**Embroidery frame stand: product brief**

**Who and why**
- For people who do cross stitch and bead work at home, seated at a table or on a sofa.
- A hand-held frame ties up one hand. This stand holds the cloth taut and leaves both hands free.

**The work it holds**
- Cloth up to 350 mm wide, 600 mm long and 0.4 to 0.6 mm thick, mounted without sewing or pins.
- Open field at least 250 mm long, and 190 mm or less for small pieces.
- Holds 50 N of pull across the cloth. Nothing may snag or stain it.

**Setting it**
- Low and close for fine work, higher and further back for looser work: at least 80 mm in height and 130 mm in reach.
- Any tilt. The work turns right over, so that threads can be finished on the back, without coming off the stand.
- On a sofa the stand straddles the user: 420 mm clear at seat level, and the work turns over above a lap 170 mm high.
- Set up, adjusted and taken apart without tools. Plan on 1.5 N m of twist from one hand.

**Loads**
- A resting hand presses down with 20 N on the front or back edge of the stretched cloth. On a table, at any setting, nothing may slip and the stand may not tip.

**Limits**
- Overall width 600 mm at most.
- Mass 1.2 kg at most.
- Used in heated rooms.

**Volume and making**
- 3,000 a year.
- We are a woodworking firm: sawing, planing, CNC routing, turning, steam bending, laminating, sanding and lacquering. Regular suppliers cover mouldings, extrusions, sheet metal, castings, springs, textiles and standard hardware.

**Design reasoning**

**Two hands free, and a lap in the way**

The cloth is longer than the field, so a fixed stretcher would mean remounting it. Two rollers between two side bars let it wind on: 600 mm of cloth over a 288 mm field leaves about four turns.

A rail between the feet would stiffen the stand, but it would lie across the user's lap. I leave it out and let the frame alone join two separate legs. The feet's inner faces are 472 mm apart, 465 between bolt heads.

The frame hangs by the middle of its side bars, so it nearly balances and can turn right round.

**Low and close, or high and back**

A sliding post would hold height well, but it needs a third bar in each leg and leaves the reach unchanged. An upright hinged at the heel of the foot changes both. With 348 mm between pivots, swinging from 43 to 74 degrees, the frame's pivot rises about 97 mm and moves back 159 mm.

Toothed joints would not slip, but a 15 degree step would move the pivot 91 mm, about half its travel. Friction gives any setting.

**What a hand can clamp**

All joints use M6. With steel friction at 0.15, 1.5 N m gives 1.5 / (0.16 + 0.47 + 0.75 mm) = about 1,090 N; the terms are pitch, thread friction and face friction. A knob turning on bare beech would give about half of that, so each turns on an 18 mm washer.

The worst leg load is 20 N at a level frame's outer roller, 398 mm ahead of the hinge: 8 N m, plus 1.6 for the weight of frame and uprights. An upright lapped on the side of its foot has one friction face: 1,090 N x 0.4 x 8 mm x 2 legs = 7 N m, too little. A tongue in a fork has two faces and doubles that to 14. Bending the fork's cheeks uses some of the clamp force, so I count on about 12, still to be tested.

This is also why the bars are beech. Smooth metal faces, at half the friction or less, would fall short.

The tilt asks 20 N x 144 mm = 2.9 N m. Beech on beech at the spacers gives 1,090 N x 0.4 x 7 mm x 2 sides = 6 N m.

**The heel joint**

Feet, uprights and side bars all come from 15 mm strip. The slot is 6.5 mm wide and the tongue 6.3, which leaves cheeks of 4.25 mm. The hinge is 22 mm above the table because a 34 mm knob with rounded corners sweeps a radius of 21.1 mm.

The joint has its own stops. Forward, the upright's mitred shoulders land on the foot. Backward, a flat on the tongue's tail lands on the fork's floor. A 20 N push at the top of one leg is 7 N m, or about 520 N on 121 mm² of tail. The pressure peaks near 8 MPa at the tip, where beech bears about 10 across the grain.

The foot runs 40 mm behind the hinge. At the upper stop, the far roller of a level frame can lie 48 mm behind the hinge. A foot that ended at the hinge would be at the point of tipping under 20 N.

**Turning the frame over**

The roller knobs stand 16.6 mm out from the side bars. A 21 mm spacer at each pivot lets them pass inside the uprights with 4.4 mm to spare.

The pivot screw must not unwind as the frame turns. A threaded insert makes the spacer a lock nut, spun on by hand, which fixes the screw to the side bar.

**Holding cloth without stitches**

Cloth can be sewn to a tape on the roller, but the brief rules that out. I use spring clips: C-sections that snap over roller and cloth. They wrap 204 degrees, so they stay on, and a bead on each lip pinches the cloth into a shallow groove. Five clips of 78 mm cover 97% of a roller.

I estimate 11 N per lip over 0.4 mm cloth. Four clips then hold 4 x 2 lips x 2 faces x 11 N x 0.3 = 53 N when new, and the cloth's wrap adds to it. Rigid PVC relaxes under lasting strain, so the wall must grow if aged clips and wrap fall short of 50 N.

The rollers are 20 mm rod. Under 50 N of spread pull and 20 N at mid-span they bend about 0.7 mm; 16 mm rod would bend 1.8. Three holes toward each end of the side bars set the rollers 168 to 288 mm apart.

**Making 3,000 a year**

- **Bars:** sawn from planed strip, drilled and routed, with the grain along the length. A slotting saw cuts the fork, so the slot ends in the saw's arc. Feet, uprights and side bars are each symmetric through their thickness, so one piece serves left and right.
- **Rollers:** stock dowel, faced and drilled on a lathe, then grooved on the router.
- **Knobs and spacers:** knobs are routed from strip on both faces; spacers are sliced from moulded square bar. Both are drum sanded. Knobs are 34 mm for legs and tilt and 30 mm for the rollers, which need less torque.
- **Clips:** extruded rigid PVC, sawn to length. Some 2.3 km a year suits one constant section with an even 1 mm wall between its beads.

**Bought parts**

Zinc-plated M6 hardware: tee nuts, spacer inserts, hanger bolts for the rollers, DIN 603 carriage bolts at the heels, DIN 967 pivot screws and ISO 7093 washers. Each knob engages 7.4 to 8.4 mm of screw, and no screw comes through it.

**Order of assembly**

1. Press tee nuts into knobs and inserts into spacers; drive hanger bolts into rollers.
2. Join each upright to its foot with bolt, washer and knob.
3. Fit the rollers between the side bars, with washers and knobs.
4. Pass the pivot screws through the side bars and spin on the spacers, then add legs, washers and knobs.
5. Set both legs alike on a flat table and tighten.
6. Lay on the cloth, snap on the clips, wind taut and lock.

**Check against the brief**

- **Cloth size:** met; 394 mm of clipped width for 350, clips that reach over cloth up to 0.8 mm thick, and the length winds on over the clips.
- **Field:** met. The rollers' axes are 168 to 288 mm apart, and at the widest about 262 mm is clear between the clips, for 190 and 250 asked.
- **50 N of pull:** to be tested at the clips, new and after weeks under pull. Each locked roller end holds over 2.5 N m, where the pull asks 0.5 on a bare roller.
- **No snags or stains:** to be tested.
- **Height and reach:** met, about 97 and 159 mm for 80 and 130.
- **Turning over:** met. The frame sweeps a radius of 162 mm, so from the uprights' top holes it clears the table by 95 mm at the lowest setting and the seat by 194 at the highest, where the lap takes 170.
- **Lap width:** met, 465 mm for 420.
- **No tools:** met; knobs, spacers and clips go on and off by hand.
- **20 N without slipping:** to be tested; about 12 N m against 9.6 at the legs, 6 against 2.9 at the tilt.
- **20 N without tipping:** met. The hardest setting has the legs lowest, the frame level, the near roller in its outer hole and the far roller in its inner one. The toes reach 357 mm ahead of the hinge and bear on the table up to 348, 50 mm short of the near roller. Toes 25 mm shorter would let the stand tip forward there at 15 N; at this length it takes at least (15 N x 75 mm + 10 N of weight x 25 mm) / 50 mm = about 27 N.
- **Width:** met, 535 mm of 600.
- **Mass:** met. About 1,180 cm³ of beech at 0.7 g/cm³, plus 0.18 kg of steel and PVC, is about 1.0 kg of 1.2.
- **Heated rooms:** to be tested; dry air shrinks beech and slackens the clamped joints, so their grip must be measured after drying too.

Weak spots, which stay open:
- With the legs fully raised and the cloth tilted 37 degrees, a push of about 12 N square to its middle tips the stand backward. Near its top edge about 5 N does, and steeper cloth needs less. The brief's hand presses down, which does not tip the stand here, but a stitching hand also pushes. The heels must grow, or the buyer, not yet asked, must agree to a rule of use. Until then the instructions must say to lower the legs for tilted cloth: at their lowest, with the weight 235 mm ahead of the heel and the push passing 70 mm from it, tipping the same cloth by its top edge takes 10 N x 235 mm / 70 mm = 34 N.
- The thin tongue and cheeks are weak sideways, so the stand must not be levered by its feet. Their sideways strength has to be worked out, and the strip thickened if it is too low.
- The fork's floor is only 4.2 mm thick at its end and relies on the table under it, so a leg must not be forced back in the air. A sofa cushion backs it less, so the hinge must go higher to leave a thicker floor.

design.py (build123d, millimetres) builds the pieces and their assembly, and ends with product, the parts list, where each made piece names the folder of its shop programs. Its other words: bodies: what moves as one, the first standing still; joins: how the copies of a body hold; joints: a tree, each at 0 in the pose drawn; flexible: thin and springy; stops: copies that meet at the end of a range; order: each copy with the way it comes from, and how far; show: about six seconds of the product at work; comes_out: pulls right out; prop: only held or worked on; slings: cloth or cord fast to two bodies; in_place: wound, tied or threaded where it sits; carries: the load of its use; yearly: how many are made in a year; spec: the ratings, loads, sizes and flows of such a product.

FILE: design.py
"""Embroidery scroll frame on a lap and table stand, in beech."""
import math

from build123d import *


STRIP_T, EDGE_R = 15, 2  # planed strip of feet, uprights and side bars, and the rounding of its edges
HOLE_D = 6.5  # clearance for M6

FOOT_REACH, FOOT_H, TOE_R = 357, 34, 9  # the reach is from hinge to toe, long enough that a hand on the near roller can't tip the stand
TOE_PAD, HEEL_PAD = 46, 38  # from the toe and from the hinge; between these pads the sole is relieved
RELIEF, RAMP_L, RAMP_R = 3, 12, 20
HINGE_H = 22  # high enough for the knob to turn above the table
HEEL_REACH, HEEL_FLAT, HEEL_SLOPE, HEEL_R = 40, 12, 35, 6  # behind the hinge the top runs on flat, then slopes to the heel
SLOT_W = 6.5
SLOT_R = 62.5  # the fork ends in the arc of its saw
FLOOR_SLOPE, FLOOR_START, FLOOR_END = 10, 3, 19  # the fork's floor, the leg's rear stop, runs from ahead of the hinge to behind it
NECK_SEAT, NECK_R = 5.9, 1  # grips the square neck of an M6 DIN 603 bolt in either cheek

UPRIGHT_SPAN, UPRIGHT_W, SPARE_HOLE = 348, 24, 87
LEAN = 43  # angle of the shoulders' front mitre, and of the upright to the foot as it stands
RISE = 31  # so much higher the tongue's tail lands flat on the fork's floor, while the frame is still well over the feet
TAIL = 2.5  # the tongue's round end is centred so far past the hinge, and runs out in the tail's flat
TONGUE_T, SHOULDER_GAP = 6.3, 0.2  # the tongue has 0.2 of play until it is clamped
SWING = [-0.4, RISE]  # forward, the shoulders' gap closes; backward, it stays open
NECK_ROOM_D, NECK_ROOM_DEPTH = 13, 0.8  # in the tongue: clears the longest DIN 603 neck, 4.6, and keeps the grip well out from the bolt

BAR_L, BAR_W, BAR_R = 318, 24, 10
FIRST_HOLE, HOLE_PITCH = 84, 30  # from the pivot
ROLLER_HOLES = [FIRST_HOLE + k * HOLE_PITCH for k in range(3)]

ROLLER_L, ROLLER_D, ROLLER_CHAMFER = 400, 20, 1
GROOVE_ANGLE = 95  # a groove for each lip of the clips, so far round from their backs
GROOVE_D, GROOVE_DEPTH = 8, 0.9  # wide and shallow: a bead seats over thick cloth, and a nail lifts it out
PILOT_D, PILOT_DEPTH, STUD_DEPTH = 4.5, 38, 35  # for an M6 hanger bolt
MOUTH_D, MOUTH_DEPTH = 5.5, 6  # clears its plain shank, which would split the end grain

STAND_KNOB_W, ROLLER_KNOB_W, KNOB_T, KNOB_R, KNOB_HOLE_D = 34, 30, 14, 7, 5
SEAT_D, SEAT_DEPTH = 8, 12  # grips the ribbed barrel of an M6 tee nut, and clears the longest screw
SPACER_W, SPACER_T, SPACER_R = 26, 21, 4
CHAMFER = 1.5  # round both faces of knobs and spacers
INSERT_HOLE_D, INSERT_HOLE_DEPTH = 9, 13  # grips a ribbed M6 insert

CLIPS, CLIP_L, CLIP_PITCH = 5, 78, 79
CLIP_BORE, CLIP_WALL, LIP_ANGLE = 21, 1, 102  # the arms reach the grooves over cloth up to 0.8 thick
BEAD_D, BEAD_RING = 3, 20.8  # drawn unsprung: over the cloth the beads stand 1.6 further apart and press with 11 N
CLOTH_W, CLOTH_T = 314, 0.4
CLOTH_END = 115  # degrees past the clips' backs, so that both lips pinch it

# Bought fittings, all M6
THREAD_D, THREAD_PITCH, TIP_CHAMFER = 6, 1, 0.6
NUT_H, NUT_FLANGE_D, NUT_FLANGE_T = 9, 14, 1
INSERT_L = 12
NUT_BARREL_D, INSERT_D = 8.1, 9.1  # truly 8.8 and 9.8 over ribs that cut into the wood; drawn plain and just tight
WASHER_D, WASHER_BORE, WASHER_T = 18, 6.4, 1.6  # ISO 7093, under each knob
STUD_L, STUD_THREAD_L, STUD_WOOD_L, STUD_LEAD, SHANK_D = 60, 24, 30, 2.6, 5.3
BOLT_L, BOLT_THREAD_L, BOLT_HEAD_D, BOLT_HEAD_H, BOLT_NECK_L = 25, 18, 16, 3.5, 4  # DIN 603
SCREW_L, SCREW_HEAD_D, SCREW_HEAD_H, SCREW_DOME_R, COLLAR_D, COLLAR_T = 60, 12, 4.55, 8.5, 14.5, 1.2  # DIN 967
RECESS_D, RECESS_W, RECESS_DEPTH = 7, 1.2, 3.2
TURNS_OFF = 12  # enough to take any knob off its thread

# How it is set up: the frame's tilt, each roller's hole, and how rollers, spacers and knobs are turned
TILT = 37
NEAR, FAR = -ROLLER_HOLES[1], ROLLER_HOLES[2]
NEAR_TURN, FAR_TURN = 245, -33
SPACER_TURNS = (12, 66)
KNOB_TURNS = (0, 0, 62, 45, 54, 24, 43, 79)

FOOT_TOP = FOOT_H - HINGE_H  # from the hinge
SHOULDER = FOOT_TOP + SHOULDER_GAP
SHOULDER_T = (STRIP_T - TONGUE_T) / 2
MITRES = (LEAN, LEAN + RISE)
TAIL_ANGLE = LEAN + RISE - FLOOR_SLOPE  # of the tail's flat to the upright's length
TAIL_FLAT = UPRIGHT_W / 2 / math.tan(math.radians(TAIL_ANGLE / 2))
FLOOR_DEPTH = UPRIGHT_W / 2 + TAIL * math.sin(math.radians(TAIL_ANGLE))  # from the hinge
SLOT_CENTRE = Vector(-FLOOR_START, SLOT_R - FLOOR_DEPTH).rotate(Axis.Z, -FLOOR_SLOPE)
BAR_FACE = ROLLER_L / 2 + STRIP_T  # outer faces, from the middle of the stand
SPACER_FACE = BAR_FACE + SPACER_T
LEG_FACE = SPACER_FACE + STRIP_T
LEG_MIDDLE = LEG_FACE - STRIP_T / 2
GROOVE_CENTRE = ROLLER_D / 2 - GROOVE_DEPTH + GROOVE_D / 2  # from the roller's axis
CLIP_LIFT = BEAD_RING / 2 * (math.cos(math.radians(GROOVE_ANGLE)) - math.cos(math.radians(LIP_ANGLE)))  # beads over grooves
UPRIGHT_HOLES = [(0, 0), (SPARE_HOLE - UPRIGHT_SPAN, 0), (-UPRIGHT_SPAN, 0)]
BAR_HOLES = sorted([(0, 0), *[(way * x, 0) for x in ROLLER_HOLES for way in (-1, 1)]])
UP = (Align.CENTER, Align.CENTER, Align.MIN)
DOWN = (Align.CENTER, Align.CENTER, Align.MAX)


def make_foot():
    """The hinge is the origin, and the toe points to -x."""
    toe, top, sole = -FOOT_REACH, FOOT_TOP, -HINGE_H
    heel_top = top - (HEEL_REACH - HEEL_FLAT) * math.tan(math.radians(HEEL_SLOPE))
    with BuildPart() as foot:
        with BuildSketch() as side:
            Polygon((HEEL_FLAT, top), (toe, top), (toe, sole), (toe + TOE_PAD, sole), (toe + TOE_PAD + RAMP_L, sole + RELIEF),
                    (-HEEL_PAD - RAMP_L, sole + RELIEF), (-HEEL_PAD, sole), (HEEL_REACH, sole), (HEEL_REACH, heel_top), align=None)
            fillet(side.vertices().filter_by_position(Axis.X, 0, HEEL_REACH), HEEL_R)
            fillet(side.vertices().filter_by_position(Axis.X, toe + TOE_R, 0), RAMP_R)
            fillet(side.vertices().group_by(Axis.X)[0], TOE_R)
        extrude(amount=STRIP_T / 2, both=True)
        fillet(foot.edges().filter_by(Plane.XY), EDGE_R)
        Hole(HOLE_D / 2)
        with BuildSketch():
            RectangleRounded(NECK_SEAT, NECK_SEAT, NECK_R)
        extrude(amount=STRIP_T / 2, both=True, mode=Mode.SUBTRACT)
        with BuildSketch():  # the fork: the saw's arc, the floor, and the open heel
            with Locations(SLOT_CENTRE):
                Circle(SLOT_R)
                Rectangle(SLOT_R, 2 * SLOT_R, rotation=-FLOOR_SLOPE, align=(Align.MIN, Align.CENTER))
            with Locations((FLOOR_END, sole)):
                Rectangle(HEEL_REACH, FOOT_H, align=Align.MIN)
        extrude(amount=SLOT_W / 2, both=True, mode=Mode.SUBTRACT)
    return foot.part


def make_upright():
    """The hinge is the origin, and the top points to -x. The shoulders' front mitre and the tongue's tail are the leg's stops."""
    with BuildPart() as upright:
        with BuildSketch():
            with Locations(((TAIL - UPRIGHT_SPAN) / 2, 0)):
                SlotCenterToCenter(UPRIGHT_SPAN + TAIL, UPRIGHT_W)
            edge = Vector(0, UPRIGHT_W / 2)
            with Locations((TAIL, 0)):
                Polygon(edge, -edge.rotate(Axis.Z, TAIL_ANGLE), edge + (TAIL_FLAT, 0), align=None)
        extrude(amount=STRIP_T / 2, both=True)
        fillet(upright.edges().filter_by(Plane.XY), EDGE_R)
        with Locations(*UPRIGHT_HOLES):
            Hole(HOLE_D / 2)
        with BuildSketch(Plane.XY.offset(TONGUE_T / 2), Plane.XY.offset(-STRIP_T / 2)):  # both sides of the tongue
            for mitre in MITRES:
                with Locations(Rot(Z=mitre) * Pos(Y=SHOULDER)):
                    Rectangle(4 * UPRIGHT_W, 2 * UPRIGHT_W, align=(Align.CENTER, Align.MAX))
        extrude(amount=SHOULDER_T, mode=Mode.SUBTRACT)
        with Locations((0, 0, TONGUE_T / 2), (0, 0, -TONGUE_T / 2)):
            Cylinder(NECK_ROOM_D / 2, 2 * NECK_ROOM_DEPTH, mode=Mode.SUBTRACT)
    return upright.part


def make_side_bar():
    with BuildPart() as bar:
        with BuildSketch():
            RectangleRounded(BAR_L, BAR_W, BAR_R)
        extrude(amount=STRIP_T / 2, both=True)
        fillet(bar.edges().filter_by(Plane.XY), EDGE_R)
        with Locations(*BAR_HOLES):
            Hole(HOLE_D / 2)
    return bar.part


def roller_section(cover=0):
    """The grooved rod under a cover of that thickness. The clips' backs lie toward +x."""
    with BuildSketch() as section:
        Circle(ROLLER_D / 2 + cover)
        with PolarLocations(GROOVE_CENTRE, 2, -GROOVE_ANGLE, 2 * GROOVE_ANGLE, endpoint=True):
            Circle(GROOVE_D / 2 - cover, mode=Mode.SUBTRACT)
    return section.sketch


def make_roller():
    with BuildPart() as roller:
        Cylinder(ROLLER_D / 2, ROLLER_L)
        chamfer(roller.edges().filter_by(GeomType.CIRCLE), ROLLER_CHAMFER)
        with Locations(*roller.faces().filter_by(Plane.XY)):
            CounterBoreHole(PILOT_D / 2, MOUTH_D / 2, MOUTH_DEPTH, PILOT_DEPTH)
        extrude(roller_section(), amount=ROLLER_L, both=True, mode=Mode.INTERSECT)
    return roller.part


def make_knob(width):
    """The face with the tee nut lies on z = 0."""
    with BuildPart() as knob:
        with BuildSketch():
            RectangleRounded(width, width, KNOB_R)
        extrude(amount=-KNOB_T)
        chamfer(knob.edges().filter_by(Plane.XY), CHAMFER)
        CounterBoreHole(KNOB_HOLE_D / 2, SEAT_D / 2, SEAT_DEPTH)
    return knob.part


def make_stand_knob():
    return make_knob(STAND_KNOB_W)


def make_roller_knob():
    return make_knob(ROLLER_KNOB_W)


def make_spacer():
    """The face with the insert lies on z = 0, toward the upright."""
    with BuildPart() as spacer:
        with BuildSketch():
            RectangleRounded(SPACER_W, SPACER_W, SPACER_R)
        extrude(amount=-SPACER_T)
        chamfer(spacer.edges().filter_by(Plane.XY), CHAMFER)
        CounterBoreHole(HOLE_D / 2, INSERT_HOLE_D / 2, INSERT_HOLE_DEPTH)
    return spacer.part


def make_clip():
    """A C with a bead on each lip, which leads it over the roller and drops into a groove before the back meets the cloth."""
    with BuildPart() as clip:
        with BuildSketch():
            with BuildLine():
                back = CenterArc((0, 0), (CLIP_BORE + CLIP_WALL) / 2, -LIP_ANGLE, 2 * LIP_ANGLE)
            SlotArc(back, CLIP_WALL)
            with PolarLocations(BEAD_RING / 2, 2, -LIP_ANGLE, 2 * LIP_ANGLE, endpoint=True):
                Circle(BEAD_D / 2)
        extrude(amount=CLIP_L / 2, both=True)
    return clip.part


def cloth_end(turn, end):
    """Section of the cloth from the top of a roller round to where it ends."""
    with BuildSketch() as wrap:
        with BuildLine():
            arc = CenterArc((0, 0), ROLLER_D, 90, end - 90)
            Polyline(arc @ 1, (0, 0), arc @ 0)
        make_face()
        add(roller_section(CLOTH_T), rotation=turn, mode=Mode.INTERSECT)
        add(roller_section(), rotation=turn, mode=Mode.SUBTRACT)
    return wrap.sketch


def make_cloth():
    """The work: it lies over both rollers and runs round them under the clips."""
    with BuildPart() as cloth:
        with BuildSketch():
            with Locations((NEAR, ROLLER_D / 2)):
                Rectangle(FAR - NEAR, CLOTH_T, align=Align.MIN)
            add(Pos(NEAR, 0) * cloth_end(NEAR_TURN, NEAR_TURN + CLOTH_END))
            add(Pos(FAR, 0) * cloth_end(FAR_TURN, FAR_TURN - CLOTH_END))
        extrude(amount=CLOTH_W / 2, both=True)
    return cloth.part


def make_tee_nut():
    """Its flange carries the clamp force, and its ribbed barrel the knob's torque."""
    with BuildPart() as nut:
        Cylinder(NUT_FLANGE_D / 2, NUT_FLANGE_T, align=UP)
        Cylinder(NUT_BARREL_D / 2, NUT_H - NUT_FLANGE_T, align=DOWN)
        Hole(THREAD_D / 2)
    return nut.part


def make_insert():
    """It makes the spacer a lock nut, so that the pivot screw stays fast in the side bar as the frame flips."""
    with BuildPart() as insert:
        Cylinder(INSERT_D / 2, INSERT_L, align=UP)
        Hole(THREAD_D / 2)
    return insert.part


def make_stud():
    """Hanger bolt: the metric thread stands on z = 0, and the wood thread points to -z."""
    with BuildPart() as stud:
        Cylinder(SHANK_D / 2, STUD_L - STUD_THREAD_L, align=DOWN)
        Cylinder(THREAD_D / 2, STUD_THREAD_L, align=UP)
        with Locations((0, 0, STUD_THREAD_L - STUD_L)):
            Cylinder(THREAD_D / 2, STUD_WOOD_L, align=UP)  # the wood thread, plain at its major diameter
        chamfer(stud.edges().sort_by(Axis.Z)[-1], TIP_CHAMFER)
        chamfer(stud.edges().sort_by(Axis.Z)[0], THREAD_D / 3)
    return stud.part


def make_hinge_bolt():
    """Carriage bolt: its square neck keeps it from turning in the foot."""
    dome_r = (BOLT_HEAD_D**2 / 4 + BOLT_HEAD_H**2) / (2 * BOLT_HEAD_H)
    with BuildPart() as bolt:
        with Locations((0, 0, BOLT_HEAD_H - dome_r)):
            Sphere(dome_r)
        split(bisect_by=Plane.XY)
        with BuildSketch():
            RectangleRounded(THREAD_D, THREAD_D, NECK_R)  # its true corners are sharp and bite into the seat
        extrude(amount=-BOLT_NECK_L)
        Cylinder(SHANK_D / 2, BOLT_L, align=DOWN)
        with Locations((0, 0, -BOLT_L)):
            Cylinder(THREAD_D / 2, BOLT_THREAD_L, align=UP)
        chamfer(bolt.edges().sort_by(Axis.Z)[0], TIP_CHAMFER)
    return bolt.part


def make_pivot_screw():
    """Pan head with a collar, which spreads the clamp force on the side bar."""
    with BuildPart() as recess:
        with Locations((0, 0, SCREW_HEAD_H)):
            Cone(RECESS_W, RECESS_D / 2, RECESS_DEPTH, align=DOWN)
        with BuildSketch():
            Rectangle(RECESS_D, RECESS_W)
            Rectangle(RECESS_W, RECESS_D)
        extrude(amount=SCREW_HEAD_H, mode=Mode.INTERSECT)
    with BuildPart() as screw:
        Cylinder(SCREW_HEAD_D / 2, SCREW_HEAD_H, align=UP)
        with Locations((0, 0, SCREW_HEAD_H - SCREW_DOME_R)):
            Sphere(SCREW_DOME_R, mode=Mode.INTERSECT)
        Cylinder(COLLAR_D / 2, COLLAR_T, align=UP)
        Cylinder(THREAD_D / 2, SCREW_L, align=DOWN)
        chamfer(screw.edges().sort_by(Axis.Z)[0], TIP_CHAMFER)
        add(recess.part, mode=Mode.SUBTRACT)
    return screw.part


def make_washer():
    """The knob turns on steel, not on wood, so that a hand's 1.5 N m clamps with about 1,100 N."""
    with BuildPart() as washer:
        Cylinder(WASHER_D / 2, WASHER_T, align=UP)
        fillet(washer.edges().filter_by(GeomType.CIRCLE).sort_by(Axis.Z)[-1], WASHER_T / 5)
        Hole(WASHER_BORE / 2)
    return washer.part


# The axes that run across the stand: each place has its z along the stand's x.
HEEL = Location(Plane.YZ) * Pos(UPRIGHT_SPAN * math.cos(math.radians(LEAN)), HINGE_H)
LEG = HEEL * Rot(Z=-LEAN)
PIVOT = LEG * Pos(-UPRIGHT_SPAN, 0) * Rot(Z=LEAN)
FRAME = PIVOT * Rot(Z=TILT)
ROLLERS = [FRAME * Pos(NEAR, 0) * Rot(Z=NEAR_TURN), FRAME * Pos(FAR, 0) * Rot(Z=FAR_TURN)]
OVER = Rot(X=180)


def pair(axis, distance):
    """The left and the right place on an axis, that far from the middle, each with its z pointing outward."""
    return [axis * Pos(Z=-distance) * OVER, axis * Pos(Z=distance)]


WASHERS = pair(HEEL, LEG_FACE) + pair(PIVOT, LEG_FACE) + pair(ROLLERS[0], BAR_FACE) + pair(ROLLERS[1], BAR_FACE)
KNOBS = [place * Pos(Z=WASHER_T + NUT_FLANGE_T) * Rot(Z=turn) * OVER for place, turn in zip(WASHERS, KNOB_TURNS)]
SPACERS = [place * Rot(Z=turn) for place, turn in zip(pair(PIVOT, SPACER_FACE), SPACER_TURNS)]
STUD_ROOT = ROLLER_L / 2 - STUD_DEPTH + STUD_L - STUD_THREAD_L

if __name__ == "__main__":
    foot, upright, side_bar, roller = make_foot(), make_upright(), make_side_bar(), make_roller()
    stand_knob, roller_knob, spacer, clip = make_stand_knob(), make_roller_knob(), make_spacer(), make_clip()
    tee_nut, insert, stud = make_tee_nut(), make_insert(), make_stud()
    hinge_bolt, pivot_screw, washer = make_hinge_bolt(), make_pivot_screw(), make_washer()
    assembly = Compound(children=[
        *[HEEL * Pos(Z=side * LEG_MIDDLE) * foot for side in (-1, 1)],  # Foot
        *[LEG * Pos(Z=side * LEG_MIDDLE) * upright for side in (-1, 1)],  # Upright
        *[place * side_bar for place in pair(FRAME, BAR_FACE - STRIP_T / 2)],  # Side bar
        *[place * roller for place in ROLLERS],  # Roller
        *[place * spacer for place in SPACERS],  # Spacer
        *[place * stand_knob for place in KNOBS[:4]],  # Stand knob
        *[place * roller_knob for place in KNOBS[4:]],  # Roller knob
        *[axis * Pos(CLIP_LIFT, 0, (k - CLIPS // 2) * CLIP_PITCH) * clip for axis in ROLLERS for k in range(CLIPS)],  # Clip
        *[place * tee_nut for place in KNOBS],  # Tee nut
        *[place * Pos(Z=-INSERT_HOLE_DEPTH) * insert for place in SPACERS],  # Insert
        *[place * stud for axis in ROLLERS for place in pair(axis, STUD_ROOT)],  # Stud
        *[place * OVER * hinge_bolt for place in pair(HEEL, LEG_FACE - STRIP_T)],  # Hinge bolt
        *[place * OVER * pivot_screw for place in pair(FRAME, ROLLER_L / 2)],  # Pivot screw
        *[place * washer for place in WASHERS],  # Washer
        FRAME * make_cloth(),  # Cloth-1
    ])


def copies(piece, first=1, last=2):
    return [f"{piece}-{n}" for n in range(first, last + 1)]


def beech(folder):
    return {"folder": folder, "material": "beech", "finish": "beech"}


def fitting(name, grams, *threads):
    return {"bought": name, "material": "zinc steel", "finish": "zinc steel", "grams": grams, "threads": threads}


def thread(male, z0, z1, pitch=THREAD_PITCH):
    return {"male": male, "d": THREAD_D, "pitch": pitch, "from": [0, 0, z0], "to": [0, 0, z1]}


def turned(knobs, angle=180):
    return {f"knob {n}": angle for n in knobs}


def hinge(name, on, moves, axis, knobs, holds_by, **more):
    """A friction joint that moves once its two knobs are slackened. holds_by names its left side; the right holds alike."""
    return {"name": name, "type": "hinge", "on": on, "moves": moves, "at": axis.position, "axis": [-1, 0, 0],
            "after": turned(knobs), "holds_by": holds_by, **more}


def outward(n):
    """Odd copies are on the left, even ones on the right."""
    return [-1 if n % 2 else 1, 0, 0]


def inward(n):
    return outward(n + 1)


def put(copy, way, travel):
    return {"put": [copy], "from": way, "travel": travel}


def lock(n):
    return [put(f"Washer-{n}", outward(n), 20), put(f"@knob {n}", outward(n), 20)]


def group(name, first, *steps):
    return {"group": name, "steps": [{"put": [first]}, *steps]}


KNOB_COPIES = dict(enumerate(copies("Stand knob", 1, 4) + copies("Roller knob", 1, 4), 1))
KNOB_ON = ["feet", "frame", "near roller", "far roller"]

product = {
    "name": "Embroidery frame stand",
    "yearly": 3000,
    "pieces": {
        "Foot": beech("foot"),
        "Upright": beech("upright"),
        "Side bar": beech("side_bar"),
        "Roller": beech("roller"),
        "Spacer": beech("spacer"),
        "Stand knob": beech("stand_knob"),
        "Roller knob": beech("roller_knob"),
        "Clip": {"folder": "clip", "material": "PVC", "finish": "#f4c964 plastic", "flexible": True},
        "Tee nut": fitting("drive-in tee nut M6 x 9, ribbed barrel, flange 14", 2.4, thread(False, NUT_FLANGE_T - NUT_H, NUT_FLANGE_T)),
        "Insert": fitting("drive-in insert M6 x 12, ribbed", 3.4, thread(False, 0, INSERT_L)),
        "Stud": fitting("hanger bolt M6 x 60, zinc steel", 8.1, thread(True, 0, STUD_THREAD_L),
                        thread(True, STUD_THREAD_L + STUD_WOOD_L - STUD_L, STUD_THREAD_L - STUD_L, -STUD_LEAD)),
        "Hinge bolt": fitting("carriage bolt M6 x 25, DIN 603, class 4.6, zinc plated", 7.8, thread(True, -BOLT_L, BOLT_THREAD_L - BOLT_L)),
        "Pivot screw": fitting("pan head screw with collar M6 x 60, DIN 967", 14, thread(True, 0, -SCREW_L)),
        "Washer": fitting("large or penny washer ISO7093 M6, 18 x 1.6, zinc steel", 2.8),
        "Cloth": {"bought": "embroidery cloth", "material": "fabric", "finish": "white fabric", "grams": 25, "prop": True},
    },
    "bodies": {
        # Left and right legs are separate, and move together because the frame joins them: one body each
        "feet": copies("Foot") + copies("Hinge bolt") + copies("Washer"),
        "uprights": copies("Upright") + copies("Washer", 3, 4),
        "frame": copies("Side bar") + copies("Spacer") + copies("Insert") + copies("Pivot screw") + copies("Washer", 5, 8)
        + ["Cloth-1"],
        "near roller": ["Roller-1", *copies("Stud", 1, 2), *copies("Clip", 1, CLIPS)],
        "far roller": ["Roller-2", *copies("Stud", 3, 4), *copies("Clip", CLIPS + 1, 2 * CLIPS)],
        **{f"knob {n}": [knob, f"Tee nut-{n}"] for n, knob in KNOB_COPIES.items()},
    },
    "joins": [
        *[[f"Tee nut-{n}", knob, "press"] for n, knob in KNOB_COPIES.items()],
        *[[f"Insert-{n}", f"Spacer-{n}", "press"] for n in (1, 2)],
        *[[f"Hinge bolt-{n}", f"Foot-{n}", "press"] for n in (1, 2)],  # the knob draws the square neck into its seat
        *[[f"Clip-{k + 1}", f"Roller-{k // CLIPS + 1}", "snap"] for k in range(2 * CLIPS)],  # with the cloth between
    ],

    "joints": [
        # Beech clamped on beech: the legs hold about 12 N m and the tilt 6, where a resting hand asks 10 and 3
        hinge("raise", "feet", "uprights", HEEL, (1, 2), ["Foot-1", "Upright-1"], range=SWING),
        hinge("tilt", "uprights", "frame", PIVOT, (3, 4), ["Spacer-1", "Upright-1"]),
        hinge("near scroll", "frame", "near roller", ROLLERS[0], (5, 6), ["Roller-1", "Side bar-1"]),
        hinge("far scroll", "frame", "far roller", ROLLERS[1], (7, 8), ["Roller-2", "Side bar-1"]),
        *[{"name": f"knob {n}", "type": "screw", "on": KNOB_ON[(n - 1) // 2], "moves": f"knob {n}", "at": place.position,
           "axis": outward(n), "pitch": THREAD_PITCH, "range": [0, 360 * TURNS_OFF], "comes_out": True} for n, place in enumerate(KNOBS, 1)],
    ],
    "stops": [{"joint": "raise", "at": at, "between": ["Upright-1", "Foot-1"]} for at in SWING],
    "slings": [["Cloth-1", "near roller", "far roller"]],
    "order": [
        *[group(f"knob {n}", knob, put(f"Tee nut-{n}", inward(n), 20)) for n, knob in KNOB_COPIES.items()],
        *[group(f"spacer {n}", f"Spacer-{n}", put(f"Insert-{n}", outward(n), 20)) for n in (1, 2)],
        *[group(f"roller {n}", f"Roller-{n}", *[put(f"Stud-{s}", outward(s), 40) for s in (2 * n - 1, 2 * n)]) for n in (1, 2)],
        *[group(f"leg {n}", f"Foot-{n}", put(f"Upright-{n}", [0, 0, 1], 50), put(f"Hinge bolt-{n}", inward(n), 30), *lock(n))
          for n in (1, 2)],
        {"put": ["Side bar-1"]},
        *[put(f"@roller {n}", [1, 0, 0], 40) for n in (1, 2)],
        put("Side bar-2", [1, 0, 0], 40),
        *[step for n in (5, 6, 7, 8) for step in lock(n)],
        *[step for n in (1, 2) for step in (put(f"Pivot screw-{n}", inward(n), 70), put(f"@spacer {n}", outward(n), 60),
                                            put(f"@leg {n}", outward(n), 40), *lock(n + 2))],
        {"put": ["Cloth-1"], "in_place": "wound"},
        *[put(f"Clip-{k + 1}", ROLLERS[k // CLIPS].x_axis.direction, 25) for k in range(2 * CLIPS)],
    ],
    "show": [
        {"move": turned(KNOB_COPIES), "seconds": 0.5},
        {"move": {"near scroll": 15, "far scroll": -15}, "seconds": 0.4},
        {"move": {"near scroll": 0, "far scroll": 0}, "seconds": 0.6},
        {"move": turned((5, 6, 7, 8), 0), "seconds": 0.4},
        {"move": {"raise": RISE, "tilt": -RISE}, "seconds": 0.9},
        {"move": {"tilt": 150}, "seconds": 1.1},
        {"move": {"tilt": 330}, "seconds": 1.1},
        {"move": {"raise": 0, "tilt": 360}, "seconds": 0.9},
        {"move": turned((1, 2, 3, 4), 0), "seconds": 0.4},
    ],
    "carries": [{"on": ["Roller-1"], "newtons": 20}],  # a hand resting on the near roller
    "spec": {"loads": [{"on": "Roller-2", "newtons": 20, "way": [0, 0, -1]},  # or on the far one
                       {"joint": "far scroll", "newton_metres": 0.5}]},  # 50 N of pull in the cloth
}
